We supply bench equipment to factories that assemble small electronic housings, where operators still drive the M3 screws by hand and miss some.
We want a desktop automatic screwdriving gantry that they can put on an ordinary workbench.

1. Volume is 200 machines a year. It is a middle-priced product: cost matters, but not above reliable screwing.
2. It drives vertical screws anywhere in a field of 300 by 250 mm. Fixture and work together weigh up to 8 kg.
3. The screwed faces lie 55 to 95 mm above the surface that carries the fixture, and vary within one job.
4. Screws are ISO 7045 M3 x 8, cross recess, tightened to at most 1.2 N m. We need one screw every 5 s, and a return to each hole within 0.1 mm.
5. It carries the screw presenter that our customers stock: 200 by 120 by 151 mm, 3.1 kg. Screws come out 80 mm above its base and 90 mm from its middle, toward one end.
6. It takes our customers' 7 inch panel: bezel 202 by 150 mm, cut-out 192 by 138 mm.
7. With everything fitted it stays within 850 mm wide, 900 mm deep and 950 mm high, and weighs at most 70 kg.
8. Supply is one 230 V outlet, 750 W at most, and shop air at 0.4 to 0.6 MPa through 8 mm tube.
9. Stopping follows IEC 60204-1, category 1. Nothing restarts by itself, and nothing drops when power fails.
10. The room is dry, but loose screws get dropped. A hand leaning with 100 N over either level axis, or on the presenter's support, must do no harm.
11. An operator changes a worn bit without realigning anything.
12. The maker has machining, sheet metal, welding and printing in house, and the usual suppliers of castings, mouldings, extrusions, springs, gears, coatings, electronics and motion parts.

## Design

**What the screws ask of the machine**

1. **Loads.** Table and carriage weigh about 3.1 kg, so the loaded table moves 11.1 kg. The bit needs steady thrust while an M3 screw sinks 8 mm, which takes 16 turns. The work faces differ by 40 mm, so depth must be programmable. An air cylinder with two end positions loses here.

**Who moves: bridge or work**

2. **Moving table, fixed bridge.** A travelling bridge with its head would weigh some 19.2 kg. The same 120 N of drive gives it 6.3 m/s², against 10.8 m/s² for the loaded table. A fixed bridge also keeps the presenter in the bit's path. The price is depth: a 300 mm table with 360 mm of travel sweeps 660 mm, which fits. At the front end the table's rear edge stands 8 mm ahead of the driver's seat, so the operator loads in the open.

3. **Two columns.** One column with an arm would save a part. With a 7 kg head 523 mm away, a 30 x 120 x 3 mm column 385 mm long leans 35,900 x 385 / (69,000 x 138,700) = 0.0014 rad. That lets the bit sag by 0.75 mm at the far end, and the long arm would bounce after each move. Two such columns stand outside the base, so the full 620 mm between them stays open. At peak X force they sway about 0.03 mm if both ends hold rigidly, and four times that if the top joints give. The sway must die out before the screw touches, which is to be tested.

4. **Presenter on a shelf at the left column.** On the deck its outlet would lie 65 mm lower and cost 2 x 65 / 300 = 0.4 s a screw. On the shelf the head dips only 25 mm. The pick-up point lies 212 mm left of centre, so 420 mm of X travel (from -222 to +198 mm) covers it and the field.

**Fast level axes**

5. **Belts, straight on the motor.** A 20-tooth pulley of 3 mm pitch moves 60 mm a turn: 600 mm/s at 600 rpm. A motor with 1.2 N m peak gives 1.2 / 0.00955 = 126 N, taken as 120 N. A 1,000-line encoder read fourfold resolves 60 / 4,000 = 0.015 mm. Each run is tensioned to 65 N, so at 120 N the slack run still keeps 5 N. A draw screw sets this through a steel plate under the motor's screws.

6. **Rails.** Each carriage rides on two 15 mm rails with four blocks. With 8 kg on the table and 60 N of screwing force at the field's corner, the worst Y block carries about 160 N; such blocks are rated in kilonewtons. One rail lies against a milled edge, and the saddle sets the other.

7. **Overrun.** At 120 N the loaded table stops from 600 mm/s in 0.36 / (2 x 10.8) = 17 mm. The buffers stand 20 mm beyond the working travel and take up to 2 J.

8. **Covers held only at their ends.** The carriage reaches round each cover's sides, so the cover spans the whole bed. Folded edges stiffen the 3 mm sheet. Under 100 N at midspan the Y cover bends 100 x 580³ / (48 x 210,000 x 3,840) = 0.5 mm, with 3 mm free. The X cover bends 100 x 672³ / (48 x 210,000 x 1,510) = 2.0 mm, with 6.4 mm free. In 2 mm sheet, with shallower edges 5 mm from the carriage's wings, it would bend about 6 mm and touch them at about 80 N. The 3 mm X cover's stress of some 93 MPa suits S235 steel, which folds round a 3 mm radius; the Y cover uses the same sheet.

**A lift that stays up**

9. **Ball screw with brake.** A 10 mm lead gives 300 mm/s at 1,800 rpm and 200 N rated. The springs ask for 44 N and the lift weighs about 27 N. The motor is larger than needed so that all three axes share one frame size and one type of drive. The brake's 1 N m holds 1 x 2π / 0.010 = 628 N. Paired bearings fix the screw at the top; the lower bearing slides in its seat.

**Following the screw down**

10. **Two spring floats.** A rigid driver would have to match Z to the thread exactly. Instead the driver floats 8 mm on a spring of 12 to 34 N. With some 14 N of its own weight, the bit presses with 26 to 48 N. The nozzle floats 14 mm on a spring of 3 to 10 N, so it rests lightly on the screw's head, and on the work as the screw seats.

11. **Suction nozzle.** Its pocket, 5.7 mm wide and 2.8 mm deep, takes the M3 head. A bronze bush with 4.2 mm bore seals round the 4 mm bit without rubbing. It leaks an estimated 10 of the ejector's 40 l/min, still to be tested. The ejector's valve has two coils and stays as it was last set; one that closes without current would drop the screw when the power fails.

12. **Bit change.** One nut frees the suction body, which slides down off the bit; the bit then drops out through the holder. Holder and driver seat are dowelled to their carriers, so alignment stays.

**A base that is both case and foundation**

13. **Welded steel shell.** At 200 a year, 1.5 mm sheet needs no pattern or mould. The forces go through 8 mm column pads and 40 x 20 x 5 mm channels. The channels' seats for the Y bed are milled after welding, because welding pulls them out of true.

14. **Electrics under the deck.** The 48 V side draws at most 11 of 12.5 A. With 108 W at 24 V that is 636 W, or about 720 W from the mains at 88 % efficiency. A safety relay tells the PLC to brake at once, then drops the drives' enable, the brake's supply and the motor supply's contactor after 0.2 s. The loaded table stops in 0.06 s.

15. **Cables.** The head's leads and hose climb the left column and pass a chain of 38 mm least radius. Its end bracket stands behind the Z cover.

**Making**

- Extrusion: columns, X beam and Y bed. One column die serves both sides, turned end for end. Rail seats are milled.
- Milling: saddles, end plates, Z plates and most float parts in 6061-T6; the nozzle arm in 7075-T6.
- Laser and folding: shell, covers, brackets and flags. Table and shelf are laser-cut from 8 mm plate.
- Sawn bar: sills, fences and stops. Turning: nozzle, suction body, bush and idler pins.
- Reamed as matched sets: columns and Y bed with the shell; the three Z plates with their back plate; driver seat and nozzle holder with their carriers.
- Bought: motors, drives, rails, belts, ball screw, screwdriver, presenter, chain, controls and supplies.

**Assembly and service**

1. Weld, mill, ream and coat the shell; fit the console parts.
2. Build the electrics on the floor plate and screw it in from below.
3. Build the Y module on the bench, tension its belt and set it on its dowels.
4. Fit the columns, then the X module.
5. Lay cables before the rear panel, deck and covers close them in. Add the table.
6. Build Z, tightening the ball nut's housing last, and fit the chain; add floats, driver, bit and nozzle, then the Z cover.
7. Fit the shelf and set the pick-up point under the bit's path.

With the table off (four screws), each deck plate comes off with five. The Z cover lifts off without disturbing the lead connector.

**Check against the brief**

1. 200 a year: the processes suit it; price not costed, which must be done before release.
2. Field and 8 kg: met. The bit reaches the whole 350 x 300 mm table.
3. Heights: met. The bit's tip works 41 to 131 mm above the table.
4. Torque: the driver gives 1.5 N m at its peak, so its controller must be set to stop at 1.2 N m; whether 26 to 48 N of thrust keeps the bit in the recess at 1.2 N m is to be tested. Cycle: about 3.6 s (1.3 across, 1.0 driving, 0.8 up and down, 0.5 for the suction), to be tested. Return within 0.1 mm: to be tested. Missed screws: the vacuum switch reports a failed pick-up; how the PLC learns of one not driven home has to be worked out.
5. Presenter: met. It stands between the shelf's fences, with its outlet 212 mm left of centre, within the bit's 222 mm. Its 3.1 kg stresses the 20 mm arm by 30 x 196 / 1,250 = 5 MPa.
6. Panel: met. The cut-out is 192 x 138 mm, and the 150 mm bezel fits the 166 mm slope.
7. Size: met, about 758 x 787 x 860 mm. Mass: 61 kg estimated, to be weighed. Both are without a guard.
8. Supply: about 720 W by calculation, which is close to the limit and rests on the supplies' efficiency, so to be tested; air by 8 mm tube met, but whether the ejector holds a screw at 0.4 MPa is to be tested.
9. Stop, restart and holding the lift: provided for, to be tested. A screw held by suction stays up as long as the shop air lasts, because the ejector's valve keeps its position without current. Missed where a power cut stops the shop air too: the screw then falls once the line is empty. The nozzle needs a hold that works without air, such as sprung jaws.
10. Leaning hand: met by calculation for both covers with the hand on the centre line: the Y cover bends 0.5 of its 3 mm, the X cover 2.0 of its 6.4 mm. Toward an edge each cover also twists and may touch the carriage, which is to be tested; the shelf is to be tested. Dropped screws: partly missed. The Y cover catches them from above, but one rolling on the deck can enter the 16 mm gap under its edges. The X drive has an open slot about 18 mm wide along the beam's top, and the rails have only their wipers. Brush strips must close both openings and let the carriages pass; how they are held has to be worked out, and their drag is to be tested.
11. Bit change: provided for, to be tested.
12. Processes: met. Machining, sheet metal and welding are in house; the rest comes from the usual suppliers.

The machine has no guard of its own, so each site would have to add one, and until then a hand can be crushed. It needs fixed panels and a front door that stops all axes through the safety relay, with a reset and homing after each loading; how they fit the limits on size, mass and cycle time, and leave the two push buttons on the deck within reach, has to be worked out.

Still open: the chain can bend its thickest leads to as little as 6.3 diameters, so their life needs a test. Before release, either the leads' data must allow 38 mm or the chain needs a larger radius.

Trade-offs I accept: without a reduction, a loaded table needs gentler ramps than an empty one. Other screw heads need another nozzle.

To the buyer: the model that follows doesn't yet have the guard, the brush strips or the airless hold for the screw. All three hold up its release: the first protects hands, the second keeps out the dropped screws that your brief names, and the third stops a screw falling in a power cut.

design.py (build123d, millimetres) builds the pieces and their assembly, and ends with product, the parts list, where each made piece names the folder of its shop programs. Its other words: bodies: what moves as one, the first standing still; joins: how the copies of a body hold; joints: a tree, each at 0 in the pose drawn; stops: copies that meet at the end of a range; loops: pins that close a linkage; couples: gears, screws, belts and cables; springs: their two ends; cables: drawn only; order: each copy with the way it comes from, and how far; show: about six seconds of the product at work; limp: a chain's hinge; carries: the load of its use; yearly: how many are made in a year; spec: the ratings, loads, sizes and flows of such a product; drives: what moves each axis; tools: tool points with their payload; unit: two parts of one bought reducer or screw; tolerances: datums, sizes and fits that matter, by piece. Part 1 of 5:

FILE: design.py
"""Desktop screwdriving gantry: table Y, bridge X, lift Z and a floating electric screwdriver with suction pick-up."""

import math
from typing import NamedTuple

from build123d import *


# ---------------------------------------------------------------- standards
PITCH = {3: 0.5, 4: 0.7, 5: 0.8, 6: 1.0, 8: 1.25}  # ISO 261 coarse
CLEARANCE = {3: 3.4, 4: 4.5, 5: 5.5, 6: 6.6, 8: 9}  # ISO 273 medium
COUNTERBORE = {3: 6.5, 4: 8, 5: 10, 6: 11, 8: 14}
CAP_HEAD = {3: 5.5, 4: 7, 5: 8.5, 6: 10, 8: 13}  # ISO 4762
HEX_KEY = {3: 2.5, 4: 3, 5: 4, 6: 5, 8: 6}
SUNK_HEAD = 2.24  # ISO 10642: head over thread diameter
SHEET, BEND_R, PLATE = 1.5, 1.5, 8
COVER_T, COVER_R = 3, 3  # the long covers span their whole travel
LEAD_IN, SLIP, PRESS, SEAT_N7, SEAT_G7, JOURNAL_K5 = 0.5, 0.03, 0.025, 0.01, 0.02, 0.005
DOWEL_L, DOWEL_M6 = {3: 10, 4: 12, 6: 12}, 0.008  # ISO 2338 m6 pins in H7 holes: length by diameter
UP, DOWN, LEFT, RIGHT, FRONT, BACK = (0, 0, 1), (0, 0, -1), (-1, 0, 0), (1, 0, 0), (0, -1, 0), (0, 1, 0)
SIDES = (-1, 1)


class Guide(NamedTuple):
    """A miniature profile rail and its block."""
    width: float
    height: float
    pitch: float
    top: float
    block_w: float
    block_l: float
    along: float
    across: float
    thread: float


MGN15 = Guide(15, 10, 40, 16, 32, 42, 20, 25, 4)  # MGN15 rail, MGN15C block
MGN12 = Guide(12, 8, 25, 13, 27, 45, 20, 20, 3.5)  # MGN12 rail, MGN12H block
RAIL_SINK = 4.5
MOTOR_W, MOTOR_HOLES, MOTOR_PILOT, SHAFT_D, SHAFT_L, SHAFT_FLAT = 57, 47.14, 38.1, 8, 21, 0.5  # NEMA 23 with a tapped flange
MOTOR_L, BRAKE_L, MOTOR_FLANGE, MOTOR_SOCKET = 74, 30, 7, 56
PILOT_BORE, PILOT_SEAT = MOTOR_PILOT + 0.2, MOTOR_PILOT + SLIP

# ---------------------------------------------------------------- base: origin on the bench, under the middle of the front lip
BASE_W, BASE_D, BASE_Z, DECK_Z, LIP_Z = 620, 725, 25, 175, 50
SLOPE, CORNER_R, BORDER_W, DECK_Y, SEAM = 49, 30, 28, 135, 0.5
WALL_X, INNER_X, UNDER_DECK = BASE_W / 2, BASE_W / 2 - SHEET, DECK_Z - SHEET
SLOPE_L = (DECK_Z - LIP_Z) / math.sin(math.radians(SLOPE))
KNEE_Y = SLOPE_L * math.cos(math.radians(SLOPE))
CONSOLE = Pos(0, 0, LIP_Z) * Rot(SLOPE, 0, 0)
SCREEN_AT, SCREEN_BEZEL, SCREEN_CUTOUT = (-106, SLOPE_L / 2), (202, 150), (192, 138)  # 7 inch panel cut-out
SCREEN_BODY, SCREEN_CLAMP_Y = (191, 137, 30), 45
BUTTON_ROW, BUTTON_X, BUTTON_PITCH, STOP_X, BUTTON_D = 101, 50, 60, 250, 22  # IEC 60947-5-1: 22.3 holes
BUTTONS = [(BUTTON_X + k * BUTTON_PITCH, BUTTON_ROW) for k in range(3)]
SIDE_BUTTON_AT, SIDE_BUTTON_D, SIDE_BUTTON_L, PANEL_PLAY = (295, 203), 16, 20, 0.3
SOCKET_ROOM = 30  # round a side button's nut, for a 19 mm socket
STRIP_X, STRIP_Y, PORT_Z = (58.5, 268.5), 8, 35
USB_X, USB_SCREWS, DSUB_X, DSUB_SCREWS, ROCKER_X = (90, 141), 29, 187, 25, 238  # DE-9 screws 25 apart
LEDGE_W, LEDGE_T, LEDGE_X, LEDGE_Y, LEDGE_END = 20, 4, 276, 136, 720
DECK_IN = 77.5
DECK_FRONT_HOLES = [(84, 141), (249, 141)]
DECK_SIDE_HOLES = [(LEDGE_X, 168 + 262 * k) for k in range(3)]
SILL_W, SILL_T, SILL_Y = 30, 8, (40, 720)
SILL_X = INNER_X - SILL_W / 2
FLOOR_T, FLOOR_Y, FLOOR_SCREW_Y, FOOT_Y = 3, (2, 724), (110, 290, 470, 650), (70, 690)
CHANNEL, CROSS_Y, BED_SEAT = (40, 20, 5), (170, 620), (160, 0.5)  # U 40 x 20, with a seat for the Y bed that is milled after welding
PAD_Z, REAR_Y = (36, 164), BASE_D - SHEET
REAR_Z, INLET_X, FAN_X, SOCKET_X, BUZZER_X, REGULATOR_X, BULKHEAD_X = 105, 255, 160, -265, -225, -170, -115
FAN_HOLES, INLET_HOLES, REGULATOR_HOLES, EARTH_AT = 50, 40, 56, (282, REAR_Y, 65)
SHELL_EARTH_AT, TAG_T = (702, 75), 0.8
COLUMN_W, COLUMN_D, COLUMN_WALL, COLUMN_Y, COLUMN_Z = 30, 120, 3, 650, (35, 520)
COLUMN_X, COLUMN_PORT, COLUMN_CELL, COLUMN_BOLT_Z = WALL_X + COLUMN_W / 2, 48, 24, (55, 135)
PORT_INSET, DUCT_INSET = 2, 5  # screws and cables enter the beam inside the column's middle
COLUMN_PINS, BEAM_PIN_Y = [(-38, 45), (38, 152)], -10  # dowels, from the column's middle
DUCT_Y, DUCT_Z, DUCT_D, BEAM_DUCT_D, LEAD_HOLE_D = COLUMN_Y + COLUMN_CELL, 100, 25, 20, 7  # cable ways

# electrics on the floor plate: every terminal lies under one of the deck plates
MOTOR_SUPPLY_AT, MOTOR_SUPPLY = Pos(15, 530, BASE_Z) * Rot(0, 0, 90), (124, 225, 41)
LOGIC_SUPPLY_AT, LOGIC_SUPPLY, SUPPLY_INSET = Pos(63, 400, BASE_Z) * Rot(0, 0, 90), (97, 129, 30), 32.5
DRIVE_AT, DRIVE, DRIVE_HOLES = [(-240 + 45 * k, 510) for k in range(3)], (34, 104, 76), 114
CONTROLLER_AT, CONTROLLER = Pos(-205, 330, BASE_Z), (100, 150, 50)
DIN_AT, DIN_L, DIN_HOLES, DIN_H = Pos(200, 415, BASE_Z) * Rot(0, 0, 90), 300, 280, 7.5  # EN 60715 top hat 35 x 7.5
PLC_X, PLC, RELAY_X, RELAY = -65, (130, 90, 60), 15, (22.5, 99, 90)
CONTACTOR_X, CONTACTOR, TERMINALS_X, TERMINALS = 54, (45, 58, 45), 110, (42, 48, 40)
BOARD_AT, BOARD, BOARD_HOLES, STANDOFF_L = (200, 228), (80, 56, 1.6), (70, 46), 10
BOARD_PLUGS = {"supply": (20, -20), "inputs": (-10, -20), "brake": (-20, 20), "valve": (0, 20), "buzzer": (20, 20)}
EJECTOR_AT, EJECTOR, EJECTOR_HOLES = (BULKHEAD_X, 610), (20, 80, 60), 92

# ---------------------------------------------------------------- belt axes: x along the travel, z out of the bed's floor
BED_T, SEAT_W, SEAT_H, RAIL_Y, BLOCK_X = 6, 17, 12, 37, 32
DATUM_Y, DATUM_EDGE = -RAIL_Y - MGN15.width / 2, (3, 2.5)  # the master rail lies against this edge, and the saddle sets the other rail
CARRIAGE_Z = SEAT_H + MGN15.top
CARRIAGE_TOP, CARRIAGE, NOSE_W = CARRIAGE_Z + PLATE, (110, 108), 30
RISER, RISER_HOLES = (80, 12, 24), 62
RISER_TOP, COVER_Z = CARRIAGE_TOP + RISER[2], 53
PULLEY_TEETH, BELT_PITCH, PULLEY_D, BELT_T, BELT_Z = 20, 3, 18.3, 1.25, (4, 19)  # HTD 3M, 15 wide
PULLEY_Z, FLANGE_D, FLANGE_T, HUB_D, HUB_Z = (2.5, 20.5), 24, 1, 18, -4
BELT_IN, BELT_OUT = PULLEY_D / 2, PULLEY_D / 2 + BELT_T
ANCHOR, GRIP_T, GRIP_SCREW_Z = (40, 8, 25), 4, 22.5
GROOVES, GROOVE, GROOVE_END = 12, (2, 1.2), 20
IDLER_BEARING, SCREW_BEARING = (6, 13, 5, 8.2), (8, 16, 5, 10.6)  # 686 and 688: bore, outside, width, inner ring
IDLER_SEAT, IDLER_SHOULDER = IDLER_BEARING[1] - SEAT_N7, 11.5
SCREW_SEAT, END_FLOAT = SCREW_BEARING[1] + SEAT_G7, 1  # the ball screw's tail bearing slides in its seat
PIN_HEX, PIN_COLLAR, PIN_SHOULDER, PIN_THREAD, PIN_RELIEF = 12, 2, 8, 5, (3.8, 1)
BUFFER_D, BUFFER_L, BUFFER_STUD = 10, 10, (4, 6)  # lift
END_BUFFER_D, END_BUFFER_L, END_BUFFER_STUD = 20, 15, (6, 8)  # belt axes: takes the loaded table's 2 J in 6 mm
OVERRUN, TRIP = 20, 2  # from the end of the working travel to the buffer, and to where the switch trips; the loaded table brakes in 17
SWITCH_Y, SWITCH_HOLES, FLAG_W, FLAG_L, FLAG_HOLES = -19, 18, 16, 20, 8
SWITCH_LEAD_X, SWITCH_LEAD_Y = -28, 4.5  # the lead and its hole lie beside the blade's path
BLADE_L = 32  # keeps the switch dark through the whole overrun
TENSION_SLOT = (-5, 3)  # the motor slides in to take the belt, and out to tension it to 65 N a run
TENSION_X, TENSION_W, TENSION_T, TENSION_LUG, DRAW_Z = (-29, 35), 56, 2, 19, 12  # the steel plate under the motor's screws
PORT_D, END_PORT_Z = 4.2, -0.5  # extruded screw ports for M5


class BeltAxis(NamedTuple):
    frame: Location
    half: float  # half the bed's length
    end: float  # thickness of the end plates
    travel: float  # between the controller's limits
    rail: float
    carriage: float  # where the carriage stands
    motor: float
    idler: float
    riser_x: float
    riser_y: float


BIT_Y, BEAM_H, BEAM_FRONT = 430, 115, 576
BED_Z, BEAM_Y, BEAM_Z = 152, BEAM_FRONT + COVER_Z, COLUMN_Z[1] + BEAM_H / 2
Y_AXIS = BeltAxis(Pos(0, BIT_Y, BED_Z) * Rot(0, 0, 90), 283, 10, 360, 540, -140, 245, -250, 0, 85.5)
X_AXIS = BeltAxis(Pos(0, BEAM_Y, BEAM_Z) * Rot(90, 0, 0), 332, PLATE, 420, 580, -55, 282, -290, -12, 65)
BED_W, BED_WALL, BED_LEDGE = 154, 3, 13
Y_COVER_W, Y_SKIRT, Y_END_W = 156, 14, 144
Y_VENTS, Y_VENT_PITCH, Y_VENT_X = 8, 18, -257  # the outer holes keep two thicknesses from the bends
BEAM_BACK, BEAM_WALL, BEAM_LIP = BEAM_Y - COLUMN_Y - COLUMN_D / 2, 4, (3, 24)
X_COVER_FLAT, X_COVER_EDGE = 98, 8.5
WINDOW, HATCH, HATCH_HOLES, WINDOW_X = (76, 62), (84, 86), (60, 76), X_AXIS.motor - 4
TABLE, TABLE_R = (350, 300), 5
TABLE_SLOTS, TABLE_SLOT, NOTCHES, NOTCH = (220, 230), (12, 7), 126, (26, 9)
CHAIN_W, CHAIN_H, CHAIN_MIN_R, CHAIN_RISE, CHAIN_Y, CHAIN_START = 40, 18, 38, 123, 662, -188
LOW_LINKS, BENT_LINKS, TOP_LINKS, LINK_CHEEK, LINK_PIN, LINK_PLAY, END_LINK = 11, 11, 5, 1.5, 6, 0.2, 12
LANES = {"motor": (6, -13), "encoder": (5, -6.5), "brake": (3, -1.5), "switch": (3, 2), "screwdriver": (6, 7), "suction": (6, 13.3)}  # diameter, place across the chain
CHAIN_LINKS = LOW_LINKS + BENT_LINKS + TOP_LINKS


def link_heading(k, rolled=0):
    """Degrees from the beam: the chain eases into its half turn and out again; the turn has rolled on by so many links."""
    return 90 - 90 * math.cos(math.pi * min(max((k + 0.5 - LOW_LINKS - rolled) / BENT_LINKS, 0), 1))


LINK_PITCH = CHAIN_RISE / sum(math.sin(math.radians(link_heading(k))) for k in range(CHAIN_LINKS))
LINK_TURN, LINK_SAG = round(2 * math.degrees(math.asin(LINK_PITCH / 2 / CHAIN_MIN_R))), 2
CHAIN_BEND_X = CHAIN_START + END_LINK + LOW_LINKS * LINK_PITCH
CHAIN_Z, CHAIN_FOOT, CHAIN_HOLES, CHAIN_DUCT_X = BEAM_Z + BEAM_H / 2, 20, 26, -240

# ---------------------------------------------------------------- head: origin on the bit's axis, at the underside of the driver's seat
HEAD_X, HEAD_Z = X_AXIS.carriage + X_AXIS.riser_x, 490
HEAD = Pos(HEAD_X, BIT_Y, HEAD_Z)
Z_TRAVEL, SCREW_LEAD, DRIVER_FLOAT, NOZZLE_FLOAT = 90, 10, 8, 14  # the bit works on a fixture, 41 to 131 above the table
Z_COVER_W, Z_COVER_Y, Z_COVER_Z, Z_COVER_R, Z_COVER_SCREW_Z = 94, 53, (-3, 340), 15, (18, 298)
BACK_Y = BEAM_Y - RISER_TOP - BIT_Y
Z_RAIL_Y, BACK_W, BACK_Z = BACK_Y - PLATE, Z_COVER_W - 2 * SHEET, (-1, 337)
BACK_WINDOW_AT, BACK_WINDOW = (-5, 286), (46, 36)
Z_RAIL_L, Z_RAIL_Z, Z_BLOCK_Z = 190, 105, (123, 169)
SLIDE_W, SLIDE_Y = 48, Z_RAIL_Y - MGN15.top - PLATE
SCREW_Y, SCREW_D, JOURNAL_D, SCREW_END_D = 88, 12, 8, 6  # ball screw 1210
SHELF_W, SHELF_FRONT, BRIDGE_NOTCH = 88, SCREW_Y - MOTOR_W / 2, 60  # the three plates across the Z module
HEEL_W, HEEL_D, HEEL_EDGE = 11, 26, 4  # each stands on two tall heels, with two rows of screws and two dowels
FOOT_PLATE_Z, BRIDGE_Z, MOTOR_PLATE_Z = (-1, 9), (161, 175), (216, 224)
HEEL_H, FOOT_PINS = {FOOT_PLATE_Z: 17, BRIDGE_Z: 34, MOTOR_PLATE_Z: 28}, 40
SLIDE_Z = (102, MOTOR_PLATE_Z[0] - BUFFER_L)
HOUSING_Z, HOUSING_FRONT, ARM_X = (FOOT_PLATE_Z[1] + BUFFER_L + Z_TRAVEL, 143), 73, 30
SLOT_TOP, SHUTTER_W, SHUTTER_T, SHUTTER_Y, RIB_W = HOUSING_Z[1] + 5, 78, 3, SHELF_FRONT - 1, 19
NUT_D, NUT_L, NUT_FLANGE, NUT_PCD = 24, 30, (40, 30, 10), 32  # flanged ball nut 1210
SUPPORT_D, SUPPORT_W, SUPPORT_T, SUPPORT_HOLES = 28, 35, 9, 24.75  # FK08 support
LOCK_NUT_Z, LOCK_NUT_T = BRIDGE_Z[1] + SUPPORT_T - 2, 6
COUPLING_D, COUPLING_Z, COUPLING_SCREW = 20, (189, 214), 5
LOW_BUFFERS, TOP_BUFFER_AT, Z_LEAD_HOLE = [(side * 22, SLIDE_Y - 6) for side in SIDES], (12, SLIDE_Y + PLATE / 2), (-36, 92)
Z_FLAG_Z = SLIDE_Z[1] - FLAG_W / 2
DRIVER_W, DRIVER_D, DRIVER_R, SEAT_T, DRIVER_Z, NOSE_D = 78, 44, 4, 24, (36, 161, 167), 28
DRIVER_HOLES, CHUCK_Z, BIT_D, BIT_HEX, BIT_GROOVE, BIT_Z = (58, 28), -34, 4, 6.35, 9.5, (-139, -19)  # ISO 1173 E 6.3 shank
BRACKET_Y = DRIVER_D / 2
BLOCK_Y, BRACKET_H, FORK = BRACKET_Y + PLATE, 136, (33, 90)
DATUM_LIP = 2  # bracket and arm each lie against the datum side of their block
FLOAT_Y, FLOAT_Z = BLOCK_Y + MGN12.top, (-1, 160)
FLOAT_RAIL_L, FLOAT_RAIL_Z, NOZZLE_BLOCK_Z, DRIVER_BLOCK_Z = 120, 92, 56, 118
ROD_X, ROD_Y, ROD_HEAD_Z, ROD_L = 31, (BLOCK_Y + FLOAT_Y) / 2, (-33, -41), (70, 80)
LUG_D, LUG_Z, JAM_NUT_T, SPRING_D, SPRING_L = 12, (7, 17), 2, 6.5, 38
SPRING_Z = LUG_Z[1] + JAM_NUT_T
DRIVER_SPRING, NOZZLE_SPRING = (1, 22, 42.5), (0.7, 24, 44)  # wire, active coils, free length
SPRING_SEAT, SPRING_SEAT_Z, SPRING_SEAT_X = (22, LUG_D, 16), SPRING_Z + SPRING_L + 2, 22
ARM_W, ARM_T, ARM_HEAD, HOLDER_Z = 22, 6, (MGN12.block_w + 2 * DATUM_LIP, 30), (-87, -75)
BODY_D, BODY_Z, SPIGOT_D, AIR_D, BODY_FLAT, HOSE_PORT_Z = 14, -105, 10.5, 5, 6, -95
TUBE_D, NOZZLE_D, NOZZLE_TIP, NOZZLE_SOCKET, TIP_EDGE = 8.5, 7.5, -141, 6, 0.2
SCREW_POCKET = (5.7, 2.8)  # takes an ISO 7045 M3 pan head, which seats with the bit 1.5 deep in its recess
SPIGOT_TOP, SPIGOT_THREAD, SPIGOT_PITCH, NOZZLE_NUT = HOLDER_Z[1] + 4, 10, 0.75, (13, 3)  # M10 x 0.75
SPIGOT_RELIEF = (8.9, (HOLDER_Z[1] - 2.5, HOLDER_Z[1] - 0.5))
BUSH_D, BUSH_L, BUSH_BORE, BUSH_EDGE = 6, 12, 4.2, 0.3  # a gap seal: it doesn't rub the bit, and leaks some 10 of the ejector's 40 l/min
FILTER_AT, FILTER_HOLES = (82, 297), 36  # y, z on the cover's left side
LEAD_SOCKET_AT, HOSE_UNION_AT, LEAD_SOCKET_D, HOSE_UNION_D = (160, 303), (160, 273), 16, 12  # y, z on a bracket behind the cover, which lifts off without them
LEAD_BRACKET_X, LEAD_BRACKET_Y, LEAD_BRACKET_Z = (-45, -29), 175, (249, 329)
TRAY_Z, TRAY_W, TRAY_T = CHAIN_Z + CHAIN_RISE - HEAD_Z, 56, 3
CHAIN_END = CHAIN_BEND_X - TOP_LINKS * LINK_PITCH - END_LINK - HEAD_X

# ---------------------------------------------------------------- presenter: origin in the middle of its underside
PRESENTER_AT, PRESENTER, PLINTH, STEP, PICK_X = (-302, BIT_Y, 240), (200, 120, 151), 11, (27, 80), 90
DISC_R, OUTLET_T, KNOB_Z, PLINTH_INSET = 18, 4, 25, 8
CORD_AT = (-35, 50)
DISC_X, STAND = PICK_X - DISC_R + 1, Pos(*PRESENTER_AT)
SHELF_X, SHELF_D = (-115, 110), 150
BAR, BAR_Y = 20, (-106, 275)
BAR_X = -WALL_X - COLUMN_W - PRESENTER_AT[0]
BEARER, SHELF_ADJUST = (95, 120, 14), 8
CLAMP_T, CLAMP_H, STOP_H, LONG_CLAMP, SHORT_CLAMP, CLAMP_INSET, LONG_CLAMP_X, SHORT_CLAMP_X = 15, 30, 16, 65, 45, 10, 9, -80
END_STOP_L, END_STOP_T, END_STOP_Y, PINCH_Z = 32, 10, 44, 20


# ================================================================ shared features
def facing(point, way):
    """A place whose z axis points along way."""
    return Pos(*point) * {UP: Rot(0, 0, 0), DOWN: Rot(180, 0, 0), FRONT: Rot(90, 0, 0), BACK: Rot(-90, 0, 0), RIGHT: Rot(0, 90, 0), LEFT: Rot(0, -90, 0)}[way]


def span(size, middle=0):
    return middle - size / 2, middle + size / 2


def corners(along, across, middle=(0, 0)):
    return [(x, y) for x in span(along, middle[0]) for y in span(across, middle[1])]


def mid(ends):
    return (ends[0] + ends[1]) / 2


def patch(x, y, radius=0, mode=Mode.ADD):
    """A rectangle between two pairs of coordinates, in the open sketch."""
    with Locations((mid(x), mid(y))):
        if radius:
            RectangleRounded(abs(x[1] - x[0]), abs(y[1] - y[0]), radius, mode=mode)
        else:
            Rectangle(abs(x[1] - x[0]), abs(y[1] - y[0]), mode=mode)


def block(x, y, z, mode=Mode.ADD):
    with Locations((mid(x), mid(y), mid(z))):
        Box(abs(x[1] - x[0]), abs(y[1] - y[0]), abs(z[1] - z[0]), mode=mode)


def boss(d, z, places=((0, 0),), mode=Mode.ADD):
    with Locations(*places), Locations((0, 0, mid(z))):
        Cylinder(d / 2, abs(z[1] - z[0]), mode=mode)


def bore(d, z, places=((0, 0),)):
    boss(d, z, places, Mode.SUBTRACT)


def countersink(mouth, hole, places):
    with Locations(*places):
        Cone(hole / 2, mouth / 2, (mouth - hole) / 2, align=(Align.CENTER, Align.CENTER, Align.MAX), mode=Mode.SUBTRACT)


def lead_in(d, *places):
    countersink(d + 2 * LEAD_IN, d, places)


def hexagon(flats, z, mode=Mode.ADD):
    with BuildSketch(Plane.XY.offset(z[0])) as outline:
        RegularPolygon(flats / 2, 6, major_radius=False)
    extrude(outline.sketch, z[1] - z[0], mode=mode)


def blind_thread(d, depth, places):
    """Tapped holes, drilled three pitches deeper at the core size."""
    bore(d, (-depth, 0), places)
    bore(round(d - PITCH[d], 1), (-depth - 3 * PITCH[d], 0), places)


def folded(points, t=SHEET, r=BEND_R):
    """The section of a bent sheet: one face runs through the points, and the metal lies on its left."""
    face = [Vector(*p) for p in points]
    normals = [Vector(0, 0, 1).cross(b - a).normalized() for a, b in zip(face, face[1:])]
    pairs = list(zip([normals[0], *normals], [*normals, normals[-1]]))
    other = [p + (m + n) * (t / (1 + m.dot(n))) for p, (m, n) in zip(face, pairs)]
    with BuildSketch() as section:
        Polygon(*face, *other[::-1], align=None)
        for p, q, (m, n) in list(zip(face, other, pairs))[1:-1]:
            outer, inner = (p, q) if m.cross(n).Z > 0 else (q, p)
            fillet(section.vertices().sort_by_distance(inner)[0], r)
            fillet(section.vertices().sort_by_distance(outer)[0], r + t)
    return section.sketch


def front_plane(y):
    """A sketch plane (x, z) at y; it extrudes toward the front."""
    return Plane.XZ.offset(-y)


class Screws(NamedTuple):
    """A set of like screws. A seat is where a head bears; the thread begins grip below it."""
    kind: str
    d: int
    length: int
    grip: float
    seats: list

    def moved(self, *places):
        return self._replace(seats=[place * seat for place in places for seat in self.seats])


def screws(kind, d, length, grip, way, points):
    return Screws(kind, d, length, grip, [facing(p, way) for p in points])


def clearance_holes(*sets, sunk=0):
    """Holes for the shanks; sunk: the height of a counterbore above the seat."""
    for s in sets:
        bore(CLEARANCE[s.d], (-s.grip, 0), s.seats)
        if s.kind == "Countersunk":
            countersink(SUNK_HEAD * s.d, CLEARANCE[s.d], s.seats)
        elif sunk:
            bore(COUNTERBORE[s.d], (0, sunk), s.seats)


def tapped_holes(*sets, through=0):
    """Threads for the screws: blind, two pitches past the tip, or through a wall of that thickness."""
    for s in sets:
        mouths = [seat * Pos(0, 0, -s.grip) for seat in s.seats]
        if through:
            bore(s.d, (-through, 0), mouths)
        else:
            blind_thread(s.d, s.length - s.grip + 2 * PITCH[s.d], mouths)


def dowels(d, grip, way, points):
    """A set of pins: a seat is a pin's outer end, and the second piece begins grip below it."""
    return screws("Dowel", d, DOWEL_L[d], grip, way, points)


def reamed_through(*sets):
    for s in sets:
        bore(s.d, (-s.length - 1, PLATE), s.seats)


def reamed_blind(*sets):
    """Holes in the second piece, reamed past the pin's end."""
    for s in sets:
        bore(s.d, (-s.length - 2, -s.grip), s.seats)


def under_console(y):
    """Height of the console's underside."""
    return LIP_Z + y * math.tan(math.radians(SLOPE)) - SHEET / math.cos(math.radians(SLOPE))


# ================================================================ screwed joints
def rail_screws(guide, length):
    count, grip = int((length - 15) // guide.pitch) + 1, guide.height - RAIL_SINK
    return screws("Cap", 3, guide.height, grip, UP, [((k - (count - 1) / 2) * guide.pitch, 0, grip) for k in range(count)])


def block_screws(guide, grip):
    return screws("Cap", 3, 8, grip, UP, [(x, y, guide.top + grip) for x, y in corners(guide.along, guide.across)])


def motor_screws(grip):
    return screws("Cap", 4, grip + 6, grip, UP, [(x, y, grip) for x, y in corners(MOTOR_HOLES, MOTOR_HOLES)])


def deck_screws(side, holes):
    return screws("Button", 4, 6, SHEET, UP, [(side * x, y, DECK_Z) for x, y in holes])


def column_screws(side):
    return screws("Cap", 8, 14, COLUMN_WALL + SHEET, (side, 0, 0), [(side * (WALL_X + COLUMN_WALL), y, z) for y in span(2 * COLUMN_CELL, COLUMN_Y) for z in COLUMN_BOLT_Z])


def beam_screws(side):
    return screws("Cap", 8, 20, BEAM_WALL, UP, [(side * (COLUMN_X - PORT_INSET), COLUMN_Y + y, COLUMN_Z[1] + BEAM_WALL) for y in (0, COLUMN_PORT)])


def column_dowels(side):
    return dowels(6, DOWEL_L[6] - COLUMN_WALL, (-side, 0, 0), [(side * (WALL_X + COLUMN_WALL - DOWEL_L[6]), COLUMN_Y + y, z) for y, z in COLUMN_PINS])


def beam_dowel(side):
    return dowels(4, BEAM_WALL, UP, [(side * (COLUMN_X - PORT_INSET), COLUMN_Y + BEAM_PIN_Y, COLUMN_Z[1] + BEAM_WALL)])


def beam_duct(side):
    return Pos(side * (COLUMN_X - DUCT_INSET), DUCT_Y, COLUMN_Z[1] + BEAM_WALL)


def floor_screws(side):
    return screws("Button", 4, 8, FLOOR_T, DOWN, [(side * SILL_X, y, BASE_Z - FLOOR_T) for y in FLOOR_SCREW_Y])


def rear_screws(side):
    return screws("Button", 4, 8, SHEET, BACK, [(side * (INNER_X - PLATE / 2), BASE_D, z) for z in (PAD_Z[0] + 10, PAD_Z[1] - 10)])


def case_holes(size):
    return corners(size[0] - 2 * SUPPLY_INSET, size[1] - 2 * SUPPLY_INSET)


def on_rear(x):
    return facing((x, BASE_D, REAR_Z), BACK)


def on_strip(x):
    return facing((x, STRIP_Y, PORT_Z), FRONT)


PORT_SCREWS = screws("Button", 3, 8, SHEET, FRONT, [(x, STRIP_Y, PORT_Z) for at in USB_X for x in span(USB_SCREWS, at)])
JACK_SCREWS = screws("Hexagon", 3, 8, SHEET, FRONT, [(x, STRIP_Y, PORT_Z) for x in span(DSUB_SCREWS, DSUB_X)])
FAN_SCREWS = screws("Button", 4, 10, SHEET, UP, corners(FAN_HOLES, FAN_HOLES)).moved(on_rear(FAN_X))
INLET_SCREWS = screws("Button", 3, 8, 3 + SHEET, UP, [(x, 0, 3) for x in span(INLET_HOLES)]).moved(on_rear(INLET_X))
REGULATOR_SCREWS = screws("Button", 4, 8, 2 + SHEET, UP, [(x, 0, 2) for x in span(REGULATOR_HOLES)]).moved(on_rear(REGULATOR_X))
CASES = {"Motor supply": (MOTOR_SUPPLY, MOTOR_SUPPLY_AT), "Logic supply": (LOGIC_SUPPLY, LOGIC_SUPPLY_AT), "Driver controller": (CONTROLLER, CONTROLLER_AT)}
CASE_SCREWS = Screws("Button", 4, 8, FLOOR_T, [at * facing((x, y, -FLOOR_T), DOWN) for size, at in CASES.values() for x, y in case_holes(size)])
EAR_SCREWS = screws("Button", 4, 8, 2 + FLOOR_T, UP, [(at[0], y, BASE_Z + 2) for at, apart in [*((d, DRIVE_HOLES) for d in DRIVE_AT), (EJECTOR_AT, EJECTOR_HOLES)] for y in span(apart, at[1])])
DIN_SCREWS = screws("Button", 4, 8, 1 + FLOOR_T, UP, [(x, 0, 1) for x in span(DIN_HOLES)]).moved(DIN_AT)
SHELL_EARTH = screws("Cap", 4, 8, TAG_T, LEFT, [(INNER_X - PLATE - TAG_T, *SHELL_EARTH_AT)])
BOARD_Z = BASE_Z - FLOOR_T + STANDOFF_L
BOARD_SCREWS = screws("Button", 3, 6, BOARD[2], UP, [(x, y, BOARD_Z + BOARD[2]) for x, y in corners(*BOARD_HOLES, BOARD_AT)])
CLINCH = {3: (4.2, 6.3, 1.5), 4: (5.4, 7.9, 2)}  # self-clinching nuts: hole, body, height


def nut_seats(s):
    """Where clinch nuts stand, on the far face of the sheet."""
    return [seat * facing((0, 0, -s.grip), DOWN) for seat in s.seats]


def clinch_holes(t, *sets):
    for s in sets:
        bore(CLINCH[s.d][0], (-t, 0), nut_seats(s))


# belt axes
RAILS = [Pos(0, side * RAIL_Y, SEAT_H) for side in SIDES]
BLOCKS = [Pos(x, y, SEAT_H) for x, y in corners(2 * BLOCK_X, 2 * RAIL_Y)]
CARRIAGE_SCREWS = block_screws(MGN15, 4.5).moved(*BLOCKS)
ANCHOR_SCREWS = screws("Hexagon", 4, 16, PLATE, UP, [(x, BELT_OUT + ANCHOR[1] / 2, CARRIAGE_TOP) for x in span(16)])  # a spanner frees the belt with table and head in place
GRIP_SCREWS = screws("Cap", 3, 12, GRIP_T + BELT_T, FRONT, [(x, BELT_IN - GRIP_T, GRIP_SCREW_Z) for x in span(29)])
FLAG_SCREWS = screws("Button", 3, 6, SHEET, DOWN, [(x, SWITCH_Y + 10, CARRIAGE_Z - SHEET) for x in span(FLAG_HOLES)])
SWITCH_SCREWS = screws("Cap", 3, 8, 3, UP, [(x, 0, 3) for x in span(SWITCH_HOLES)])
RISER_SCREW = screws("Cap", 4, 25, RISER[2] - 6, UP, [(0, 0, RISER[2] - 6)])
LOAD_SCREWS = screws("Countersunk", 5, 40, RISER[2] + PLATE, UP, [(x, 0, RISER[2] + PLATE) for x in span(RISER_HOLES)])
SEAT_PORTS = [(side * RAIL_Y, END_PORT_Z) for side in SIDES]
BED_SCREWS = screws("Cap", 5, 12, BED_T, UP, [(y - BIT_Y, side * 60, 0) for y in CROSS_Y for side in SIDES])
BED_DOWELS = dowels(4, BED_T + 1, UP, [(y - BIT_Y + 10, -60, 1) for y in CROSS_Y])
MEMBERS = [facing((0, y, BED_Z - BED_T + BED_SEAT[1]), DOWN) for y in CROSS_Y]
MEMBER_DOWEL = BED_DOWELS._replace(seats=BED_DOWELS.seats[:1]).moved(MEMBERS[0].inverse() * Y_AXIS.frame)
Y_FLAP_X = -Y_AXIS.half - Y_AXIS.end - COVER_T
Y_FLAP_SCREWS = screws("Button", 3, 8, COVER_T, LEFT, [(Y_FLAP_X, y, 36) for y in span(66)])
Y_TOP_SCREWS = screws("Button", 4, 8, COVER_T, UP, [(Y_AXIS.half + Y_AXIS.end / 2, y, COVER_Z) for y in span(80)])
X_COVER_SCREWS = screws("Button", 4, 8, COVER_T, UP, [(X_AXIS.half + X_AXIS.end / 2, y, COVER_Z) for y in span(73)])
HATCH_SCREWS = screws("Button", 3, 6, SHEET, DOWN, [(x, y, BEAM_BACK - SHEET) for x, y in corners(*HATCH_HOLES, (WINDOW_X, 0))])
CHAIN_SCREWS = screws("Button", 3, 6, 2, UP, [(-CHAIN_FOOT / 2, y, 2) for y in span(CHAIN_HOLES)])
FIXED_END, MOVING_END = Pos(CHAIN_START, CHAIN_Y, CHAIN_Z), Pos(CHAIN_END, CHAIN_Y - BIT_Y, TRAY_Z)
MOVING_END_SCREWS = CHAIN_SCREWS._replace(length=8, grip=2 + TRAY_T).moved(MOVING_END)
DRAW_NUT = screws("Cap", 4, 0, TENSION_T, RIGHT, [(TENSION_X[1], 0, DRAW_Z)])
CHAIN_DUCT, HALF_TURN = Pos(CHAIN_DUCT_X, CHAIN_Y, CHAIN_Z), Rot(0, 0, 180)


def risers(axis):
    return [Pos(axis.riser_x, side * axis.riser_y, CARRIAGE_TOP) for side in SIDES]


def home(axis):
    return Pos(-axis.travel / 2 - TRIP - BLADE_L / 2, SWITCH_Y, 0)


def bed_rail_screws(axis):
    return rail_screws(MGN15, axis.rail).moved(*RAILS)


def draw_screw(axis):
    """It pulls the motor toward the end plate, in which its head is sunk."""
    grip = axis.end - 4
    return screws("Cap", 4, 16 if axis is Y_AXIS else 25, grip, RIGHT, [(axis.half + grip, 0, DRAW_Z)])


def end_screws(axis):
    return screws("Countersunk", 5, 20, axis.end, RIGHT, [(axis.half + axis.end, y, z) for y, z in SEAT_PORTS])


def end_buffer(axis):
    return facing((axis.half, 0, CARRIAGE_Z + PLATE / 2), LEFT)


# head
def upright(x, y, z):
    """The place of a rail, block or switch that runs up a face which looks to the front."""
    return Plane((x, y, z), x_dir=UP, z_dir=FRONT).location


def on_cover(at):
    return facing((-Z_COVER_W / 2, *at), LEFT)


def on_bracket(at):
    return facing((LEAD_BRACKET_X[0], *at), LEFT)


def cross_plate_screws(z):
    return screws("Cap", 4, 16, PLATE, BACK, [(x, BACK_Y, row) for x, row in corners(SHELF_W - HEEL_W, HEEL_H[z] - 2 * HEEL_EDGE, (0, z[0] + HEEL_H[z] / 2))])


def cross_plate_dowels(z):
    apart, row = (FOOT_PINS, mid(z)) if z == FOOT_PLATE_Z else (SHELF_W - HEEL_W, z[0] + HEEL_H[z] / 2)
    return dowels(4, 6, BACK, [(x, Z_RAIL_Y + 6, row) for x in span(apart)])


ON_SCREW = Pos(0, SCREW_Y, 0)
Z_RAIL, Z_BLOCKS = upright(0, Z_RAIL_Y, Z_RAIL_Z), [upright(0, Z_RAIL_Y, z) for z in Z_BLOCK_Z]
Z_MOTOR = facing((0, SCREW_Y, MOTOR_PLATE_Z[1]), DOWN) * Rot(0, 0, 90)
Z_SWITCH = upright(-(SLIDE_W + SHEET) / 2, Z_RAIL_Y, Z_FLAG_Z + 3)
FLOAT_RAIL, NOZZLE_BLOCK, DRIVER_BLOCK = (upright(0, FLOAT_Y, z) for z in (FLOAT_RAIL_Z, NOZZLE_BLOCK_Z, DRIVER_BLOCK_Z))
HEAD_SCREWS = LOAD_SCREWS.moved(*risers(X_AXIS)).moved(HEAD.inverse() * X_AXIS.frame * Pos(X_AXIS.carriage, 0, 0))
Z_RAIL_SCREWS, SLIDE_SCREWS = rail_screws(MGN15, Z_RAIL_L).moved(Z_RAIL), block_screws(MGN15, 4.5).moved(*Z_BLOCKS)
Z_MOTOR_SCREWS = motor_screws(PLATE).moved(Z_MOTOR)
Z_RAIL_DOWELS = dowels(3, 3, FRONT, [((MGN15.width + 3) / 2, Z_RAIL_Y - 3, z) for z in span(3 * MGN15.pitch, Z_RAIL_Z)])  # the rail lies against them
SHUTTER_SCREWS = screws("Countersunk", 3, 8, SHUTTER_T, FRONT, [(0, SHUTTER_Y - SHUTTER_T, z) for z in span(20, mid(HOUSING_Z))])
LEAD_BRACKET_SCREWS = screws("Button", 4, 8, SHEET, BACK, [(LEAD_BRACKET_X[1] - 6, BACK_Y + SHEET, z) for z in span(66, mid(LEAD_BRACKET_Z))])
HOUSING_SCREWS = screws("Cap", 4, 40, SLIDE_Y - HOUSING_FRONT, FRONT, [(x, HOUSING_FRONT, z) for x, z in corners(35, 8, (0, Z_BLOCK_Z[0]))])
NUT_HOLES = [(NUT_PCD / 2 * math.cos(math.radians(a)), NUT_PCD / 2 * math.sin(math.radians(a))) for a in (30, 150, 210, 330)]
NUT_SCREWS = screws("Cap", 4, 16, NUT_FLANGE[2], UP, [(x, y, HOUSING_Z[1] + NUT_FLANGE[2]) for x, y in NUT_HOLES]).moved(ON_SCREW)
SUPPORT_SCREWS = screws("Cap", 3, 10, 5, UP, [(x, y, BRIDGE_Z[1] + 5) for x, y in corners(SUPPORT_HOLES, SUPPORT_HOLES)]).moved(ON_SCREW)
Z_FLAG_SCREWS = screws("Button", 3, 6, SHEET, LEFT, [(-SLIDE_W / 2 - SHEET, SLIDE_Y + PLATE / 2, z) for z in span(FLAG_HOLES, Z_FLAG_Z)])
Z_COVER_SCREWS = Screws("Button", 4, 8, SHEET, [facing((side * Z_COVER_W / 2, BACK_Y - PLATE / 2, z), (side, 0, 0)) for side in SIDES for z in Z_COVER_SCREW_Z])
FILTER_SCREWS = screws("Button", 3, 6, 2 + SHEET, UP, [(x, 0, 2) for x in span(FILTER_HOLES)]).moved(on_cover(FILTER_AT))
TRAY_SCREWS = screws("Button", 4, 8, TRAY_T, BACK, [(x, BACK_Y + TRAY_T, TRAY_Z - 22) for x in span(40)])
FLOAT_SCREWS = screws("Cap", 4, 16, PLATE, FRONT, [(x, FLOAT_Y, z) for x, z in corners(2 * ARM_X, 20, (0, mid(HOUSING_Z)))])
FLOAT_RAIL_SCREWS = rail_screws(MGN12, FLOAT_RAIL_L).moved(FLOAT_RAIL)
BRACKET_SCREWS = block_screws(MGN12, 5).moved(DRIVER_BLOCK)
ARM_SCREWS = block_screws(MGN12, 5).moved(NOZZLE_BLOCK)
STOP_BAR_SCREWS = screws("Cap", 4, 10, 3.5, BACK, [(x, FLOAT_Y + 3.5, (FLOAT_Z[0] + LUG_Z[0]) / 2) for x in span(36)])
SPRING_SEATS = [Pos(ROD_X, ROD_Y, SPRING_SEAT_Z), Pos(-ROD_X, ROD_Y, SPRING_SEAT_Z) * Rot(0, 180, 0)]
SPRING_SEAT_SCREWS = screws("Cap", 3, 10, 4.5, BACK, [(SPRING_SEAT_X - ROD_X, FLOAT_Y - ROD_Y + 4.5, z) for z in span(8)])
SEAT_SCREWS = screws("Cap", 4, 10, 3.5, BACK, [(x, BRACKET_Y + 3.5, z) for x, z in corners(43, 12, (0, SEAT_T / 2))])
SEAT_DOWELS = dowels(3, 5, BACK, [(x, BRACKET_Y + 5, SEAT_T - 3.5) for x in span(69)])
DRIVER_SCREWS = screws("Cap", 4, 25, SEAT_T - 5, DOWN, [(x, y, 5) for x, y in corners(*DRIVER_HOLES)])
LUG_SCREWS = screws("Countersunk", 3, 12, ARM_T, FRONT, [(x, BLOCK_Y - ARM_T, mid(LUG_Z)) for x in span(11)])
HOLDER_SCREW = screws("Cap", 5, 16, ARM_T, BACK, [(0, BLOCK_Y, mid(HOLDER_Z))])
HOLDER_DOWELS = dowels(3, 5, BACK, [(x, BLOCK_Y - ARM_T + 5, mid(HOLDER_Z)) for x in span(14)])
NOZZLE_SCREW = facing((0, BODY_D / 2, BODY_Z + NOZZLE_SOCKET / 2), BACK)
HOSE_PORT = facing((0, -BODY_FLAT, HOSE_PORT_Z), FRONT)

# presenter's stand
BAR_SCREWS = screws("Cap", 8, 20, COLUMN_WALL, RIGHT, [(BAR_X + COLUMN_WALL, y - BIT_Y, -PLATE - BAR / 2) for y in span(2 * COLUMN_CELL, COLUMN_Y)])
BEARER_SCREWS = screws("Cap", 6, 25, BAR - 6.5, LEFT, [(BAR_X - BAR + 6.5, y, -PLATE - BEARER[2] / 2) for y in span(90)])
SHELF_SCREWS = screws("Cap", 6, 20, BEARER[2], DOWN, [(x, y, -PLATE - BEARER[2]) for x, y in corners(50, 50, (BAR_X + 55, 0))])
OUTLET_HOLES = corners(16, 48, (DISC_X - 2, 0))
OUTLET_SCREWS = screws("Cap", 3, 10, OUTLET_T, UP, [(x, y, STEP[1] + OUTLET_T / 2) for x, y in OUTLET_HOLES])
PLINTH_SCREWS = screws("Button", 3, 6, 0, FRONT, [(x, PLINTH_INSET - PRESENTER[1] / 2, 4) for x in span(100)])
KNOB, CORD_ENTRY = facing((PRESENTER[0] / 2, 0, KNOB_Z), RIGHT), facing((CORD_AT[0], PRESENTER[1] / 2, CORD_AT[1]), BACK)
CLAMP_Y, END_CLAMP_X = (PRESENTER[1] + CLAMP_T) / 2, (PRESENTER[0] + CLAMP_T) / 2
LONG_CLAMPS = [Pos(LONG_CLAMP_X, -CLAMP_Y, 0), Pos(-END_CLAMP_X, -20, 0) * Rot(0, 0, 90)]
SHORT_CLAMPS = [Pos(SHORT_CLAMP_X, -CLAMP_Y, 0)]
PINCH_CLAMPS = [Pos(x, CLAMP_Y, 0) for x in (SHORT_CLAMP_X, LONG_CLAMP_X)]
END_STOPS = [Pos((PRESENTER[0] + END_STOP_T) / 2, side * END_STOP_Y, 0) * Rot(0, 0, 90) for side in SIDES]


def clamp_screws(length):
    return screws("Countersunk", 4, 16, PLATE, DOWN, [(x, 0, -PLATE) for x in span(length - 2 * CLAMP_INSET)])


CLAMP_SCREWS = [clamp_screws(LONG_CLAMP).moved(*LONG_CLAMPS), clamp_screws(SHORT_CLAMP).moved(*SHORT_CLAMPS, *PINCH_CLAMPS), clamp_screws(END_STOP_L).moved(*END_STOPS)]


# ================================================================ base
def side_wall(side, lip_end):
    """A side of the shell, with its top border, the rolled front corner and its share of the front lip."""
    edge = SHEET * math.sin(math.radians(SLOPE))
    centre = Vector(WALL_X - CORNER_R, CORNER_R, 0)
    knee = KNEE_Y + SHEET * math.tan(math.radians(SLOPE / 2))
    fold, start = UNDER_DECK - BEND_R - 1, DECK_Y + SEAM
    with BuildPart() as wall:
        with BuildSketch(Plane.XY.offset(BASE_Z)):
            with Locations(centre):
                Circle(CORNER_R)
                Circle(CORNER_R - SHEET, mode=Mode.SUBTRACT)
            patch((centre.X, WALL_X + 1), (-1, CORNER_R), mode=Mode.INTERSECT)
        extrude(amount=2 * CORNER_R)
        for angle in range(-10, 101, 10):  # the corner's top edge climbs with the console
            s, c = math.sin(math.radians(angle)), math.cos(math.radians(angle))
            with BuildSketch(Plane(centre, x_dir=(s, -c, 0), z_dir=(-c, -s, 0))):
                patch(span(6, CORNER_R), (under_console(CORNER_R * (1 - c) + edge * c * c), DECK_Z))
        loft(mode=Mode.SUBTRACT)
        block((lip_end, centre.X), (0, SHEET), (BASE_Z, under_console(edge)))
        with BuildSketch(Plane.YZ.offset(INNER_X)) as flank:
            Polygon((CORNER_R, BASE_Z), (BASE_D, BASE_Z), (BASE_D, fold), (start - 2, fold), (start - 2, UNDER_DECK), (knee, UNDER_DECK), (CORNER_R, under_console(CORNER_R)), align=None)
            fillet(flank.vertices().sort_by_distance((knee, UNDER_DECK))[0], 2 * BEND_R)
        extrude(amount=SHEET)
        extrude(front_plane(BASE_D) * folded([(WALL_X, fold), (WALL_X, DECK_Z), (WALL_X - BORDER_W, DECK_Z)]), BASE_D - start)
        bore(SIDE_BUTTON_D + PANEL_PLAY, (UNDER_DECK, DECK_Z), [SIDE_BUTTON_AT])
        clearance_holes(column_screws(1), column_dowels(1))
        bore(DUCT_D, (-SHEET, 0), [facing((WALL_X, DUCT_Y, DUCT_Z), RIGHT)])
        if side < 0:
            mirror(about=Plane.YZ, mode=Mode.REPLACE)
    return wall.part


def make_left_wall():
    return side_wall(-1, -STRIP_X[0])


def make_right_wall():
    return side_wall(1, STRIP_X[1])


def make_console():
    rise = CORNER_R / math.cos(math.radians(SLOPE))
    with BuildPart() as console:
        extrude(Plane.YZ * folded([(DECK_Y, DECK_Z), (KNEE_Y, DECK_Z), (0, LIP_Z)]), WALL_X, both=True)
        with BuildSketch(Plane(CONSOLE)):
            for side in SIDES:
                patch((side * (WALL_X - CORNER_R), side * (WALL_X + 1)), (-1, rise))
                with Locations((side * (WALL_X - CORNER_R), rise)):
                    Ellipse(CORNER_R, rise, mode=Mode.SUBTRACT)
            with Locations(SCREEN_AT):
                Rectangle(*SCREEN_CUTOUT)
            with Locations(*BUTTONS, (STOP_X, BUTTON_ROW)):
                Circle((BUTTON_D + PANEL_PLAY) / 2)
        extrude(amount=2 * SHEET, both=True, mode=Mode.SUBTRACT)
    return console.part


def make_port_strip():
    left, right, back = *STRIP_X, STRIP_Y + SHEET
    with BuildPart() as strip:
        extrude(Plane.XY.offset(BASE_Z) * folded([(right, 0), (right, back), (left, back), (left, 0)]), LIP_Z - 1 - BASE_Z)
        block((left + 5, right - 5), (STRIP_Y, back), (BASE_Z, under_console(STRIP_Y)))
        with BuildSketch(front_plane(back)):
            for x, size in [*((x, (15, 8)) for x in USB_X), (DSUB_X, (18.5, 10)), (ROCKER_X, (19.2, 12.9))]:  # USB A, DE-9, rocker
                with Locations((x, PORT_Z)):
                    Rectangle(*size)
        extrude(amount=SHEET, mode=Mode.SUBTRACT)
        clearance_holes(PORT_SCREWS, JACK_SCREWS)
    return strip.part


def make_side_ledge():
    with BuildPart() as ledge:
        block(span(LEDGE_W), (LEDGE_Y - LEDGE_W / 2, LEDGE_END), span(LEDGE_T))
        bore(SOCKET_ROOM, span(LEDGE_T), [(SIDE_BUTTON_AT[0] - LEDGE_X, SIDE_BUTTON_AT[1])])
        bore(4, span(LEDGE_T), [(0, y) for x, y in DECK_SIDE_HOLES])
    return ledge.part


def make_front_ledge():
    with BuildPart() as ledge:
        block((DECK_IN + SEAM, LEDGE_X - LEDGE_W / 2), span(LEDGE_W), span(LEDGE_T))
        bore(4, span(LEDGE_T), [(x, y - LEDGE_Y) for x, y in DECK_FRONT_HOLES])
    return ledge.part


def make_sill():
    with BuildPart() as sill:
        block(span(SILL_W), SILL_Y, (0, SILL_T))
        bore(4, (0, SILL_T), [(0, y) for y in FLOOR_SCREW_Y])
        bore(8, (0, SILL_T), [(0, y) for y in FOOT_Y])
    return sill.part


def cross_member(half):
    width, height, web = CHANNEL
    with BuildPart() as member:
        with BuildSketch(Plane.YZ):
            patch(span(width), (-height, 0))
            patch(span(width - 2 * web), (-height, -web), mode=Mode.SUBTRACT)
        extrude(amount=half, both=True)
        block(span(BED_SEAT[0]), span(width), (-BED_SEAT[1], 0), Mode.SUBTRACT)
        bore(BED_SCREWS.d, (-web, 0), [(seat.position.Y, 0) for seat in BED_SCREWS.seats[:2]])
        mirror(about=Plane.XY, mode=Mode.REPLACE)  # lies on its back, as it is sawn
        reamed_through(MEMBER_DOWEL)
    return member.part


def make_front_cross_member():
    return cross_member(INNER_X)


def make_rear_cross_member():
    return cross_member(INNER_X - PLATE)


def make_column_pad():
    with BuildPart() as pad:
        with BuildSketch(Plane.YZ.offset(INNER_X - PLATE)):
            patch((COLUMN_Y - COLUMN_D / 2, REAR_Y), PAD_Z)
            with Locations((DUCT_Y, DUCT_Z)):
                Circle(DUCT_D / 2, mode=Mode.SUBTRACT)
        extrude(amount=PLATE)
        tapped_holes(column_screws(1), SHELL_EARTH, through=PLATE)
        tapped_holes(rear_screws(1))
        reamed_through(column_dowels(1))
    return pad.part

def make_rear_panel():
    with BuildPart() as panel:
        with BuildSketch(front_plane(BASE_D)) as face:
            patch(span(2 * INNER_X - SEAM), (BASE_Z, UNDER_DECK - SEAM))
            fillet(face.vertices(), 2)
            for x, d in ((SOCKET_X, 16), (BUZZER_X, BUTTON_D), (BULKHEAD_X, 16)):
                with Locations((x, REAR_Z)):
                    Circle((d + PANEL_PLAY) / 2, mode=Mode.SUBTRACT)
            with Locations((INLET_X, REAR_Z)):
                Rectangle(28, 32, mode=Mode.SUBTRACT)  # IEC 60320 C14 with fuse drawer
            with Locations((EARTH_AT[0], EARTH_AT[2])):
                Circle(2, mode=Mode.SUBTRACT)
            for row, length in enumerate((30, 44, 52, 56, 56, 52, 44, 30)):  # fan grille
                with Locations((FAN_X, REAR_Z + 6.5 * (row - 3.5))):
                    SlotOverall(length, 4, mode=Mode.SUBTRACT)
        extrude(amount=SHEET)
        clearance_holes(rear_screws(-1), rear_screws(1), FAN_SCREWS)
        clinch_holes(SHEET, INLET_SCREWS, REGULATOR_SCREWS)
    return panel.part


def make_floor_plate():
    with BuildPart() as floor:
        with BuildSketch(Plane.XY.offset(BASE_Z - FLOOR_T)) as plan:
            patch(span(2 * INNER_X), FLOOR_Y)
            fillet(plan.vertices().group_by(Axis.Y)[0], CORNER_R)
            with Locations((DRIVE_AT[1][0], 425)), GridLocations(10, 0, 14, 1):  # air inlet before the drives
                SlotOverall(30, 4, rotation=90, mode=Mode.SUBTRACT)
            with Locations(*[(side * SILL_X, y) for side in SIDES for y in FOOT_Y]):
                Circle(CLEARANCE[8] / 2, mode=Mode.SUBTRACT)
            with Locations(*corners(*BOARD_HOLES, BOARD_AT)):
                Circle(CLINCH[3][0] / 2, mode=Mode.SUBTRACT)
        extrude(amount=FLOOR_T)
        clearance_holes(floor_screws(-1), floor_screws(1), CASE_SCREWS)
        clinch_holes(FLOOR_T, EAR_SCREWS, DIN_SCREWS)
    return floor.part


def make_deck_plate():
    with BuildPart() as deck:
        with BuildSketch():
            patch((DECK_IN, WALL_X - BORDER_W - SEAM), (DECK_Y + SEAM, BASE_D), 1)
            with Locations(*DECK_FRONT_HOLES, *DECK_SIDE_HOLES):
                Circle(2.5, mode=Mode.SUBTRACT)
        extrude(amount=SHEET / 2, both=True)
    return deck.part


def column_section(side):
    ports = [(-side * PORT_INSET, k * COLUMN_PORT) for k in (-1, 0, 1)]
    with BuildSketch() as section:
        RectangleRounded(COLUMN_W, COLUMN_D, 1.5)
        RectangleRounded(COLUMN_W - 2 * COLUMN_WALL, COLUMN_D - 2 * COLUMN_WALL, 1, mode=Mode.SUBTRACT)
        with GridLocations(0, COLUMN_PORT, 1, 3):  # ribs with screw ports for M8
            Rectangle(COLUMN_W - COLUMN_WALL, COLUMN_WALL)
        for end in SIDES:
            patch(span(COLUMN_WALL, -side * PORT_INSET), (end * COLUMN_PORT, end * (COLUMN_D / 2 - 1)))
        with Locations((-side * PORT_INSET, BEAM_PIN_Y / 2)):  # boss for the beam's dowel
            SlotCenterToCenter(-BEAM_PIN_Y, 8, rotation=90)
        with Locations(*ports):
            Circle(6.5)
            Circle(3.4, mode=Mode.SUBTRACT)
    return section.sketch


def in_column(side):
    return Pos(-side * COLUMN_X, -COLUMN_Y, 0)


def column(side):
    own = in_column(side)
    with BuildPart() as post:
        extrude(Plane.XY.offset(COLUMN_Z[0]) * column_section(side), COLUMN_Z[1] - COLUMN_Z[0])
        clearance_holes(column_screws(side).moved(own), sunk=COLUMN_W)
        tapped_holes(beam_screws(side).moved(own), through=20)
        reamed_through(column_dowels(side).moved(own))
        reamed_blind(beam_dowel(side).moved(own))
        bore(DUCT_D, (-COLUMN_WALL, 0), [facing((-side * COLUMN_W / 2, COLUMN_CELL, DUCT_Z), (-side, 0, 0))])
        if side < 0:
            clearance_holes(BAR_SCREWS.moved(own * STAND), sunk=COLUMN_W)
    return post.part


def make_left_column():
    return column(-1)


def make_right_column():
    return column(1)


# ================================================================ belt axes
def rail_seats(stock):
    """Two raised seats with a screw port under each, in the open sketch; stock is milled off them."""
    for side in SIDES:
        patch(span(SEAT_W, side * RAIL_Y), (0, SEAT_H + stock))
    patch((DATUM_Y - DATUM_EDGE[0], DATUM_Y + stock), (0, SEAT_H + DATUM_EDGE[1]))
    with Locations(*SEAT_PORTS):
        Circle(PORT_D / 2, mode=Mode.SUBTRACT)


def y_bed_section(stock=0):
    top = UNDER_DECK - BED_Z
    with BuildSketch() as section:
        patch(span(BED_W), (-BED_T, top), 1)
        patch(span(BED_W + 2 * BED_LEDGE), (top - BED_WALL, top), 0.5)
        patch(span(BED_W - 2 * BED_WALL), (0, 2 * top), 2, Mode.SUBTRACT)
        rail_seats(stock)
    return section.sketch


def x_beam_section(stock=0):
    with BuildSketch() as section:
        patch(span(BEAM_H), (BEAM_BACK, BEAM_LIP[1]), 1)
        patch(span(BEAM_H - 2 * BEAM_LIP[0]), (0, COVER_Z), 2, Mode.SUBTRACT)
        patch(span(BEAM_H - 2 * BEAM_WALL), (BEAM_BACK + BEAM_WALL, -BED_T), 1, Mode.SUBTRACT)
        rail_seats(stock)
    return section.sketch


def drive_holes(axis):
    """What both beds have: threads for rails, switch, idler and end plates, and slots in which the motor tensions the belt."""
    with BuildSketch() as slots:
        with Locations((axis.motor + mid(TENSION_SLOT), 0)):
            SlotCenterToCenter(TENSION_SLOT[1] - TENSION_SLOT[0], PILOT_BORE)
            with Locations(*corners(MOTOR_HOLES, MOTOR_HOLES)):
                SlotCenterToCenter(TENSION_SLOT[1] - TENSION_SLOT[0], CLEARANCE[4])
    extrude(slots.sketch, -BED_T, mode=Mode.SUBTRACT)
    tapped_holes(bed_rail_screws(axis))
    tapped_holes(SWITCH_SCREWS.moved(home(axis)), through=BED_T)
    tapped_holes(end_screws(axis).moved(Pos(), HALF_TURN), through=14)
    bore(PIN_THREAD, (-BED_T, 0), [(axis.idler, 0)])
    bore(LEAD_HOLE_D, (-BED_T, 0), [home(axis) * Pos(SWITCH_LEAD_X, SWITCH_LEAD_Y, 0)])


def make_y_bed():
    with BuildPart() as bed:
        extrude(Plane.YZ * y_bed_section(), Y_AXIS.half, both=True)
        drive_holes(Y_AXIS)
        clearance_holes(BED_SCREWS)
        reamed_through(BED_DOWELS)
    return bed.part


def make_x_beam():
    own = X_AXIS.frame.inverse()
    with BuildPart() as beam:
        extrude(Plane.YZ * x_beam_section(), X_AXIS.half, both=True)
        drive_holes(X_AXIS)
        with BuildSketch(Plane.XY.offset(BEAM_BACK)), Locations((WINDOW_X, 0)):
            RectangleRounded(*WINDOW, 6)
        extrude(amount=BEAM_WALL, mode=Mode.SUBTRACT)
        tapped_holes(HATCH_SCREWS, CHAIN_SCREWS.moved(own * FIXED_END), through=BEAM_WALL)
        for side in SIDES:
            clearance_holes(beam_screws(side).moved(own), sunk=BEAM_H)
            bore(BEAM_DUCT_D, (-BEAM_WALL, 0), [own * beam_duct(side)])
            reamed_through(beam_dowel(side).moved(own))
        bore(DUCT_D, (-BEAM_WALL, 0), [own * CHAIN_DUCT])
    return beam.part
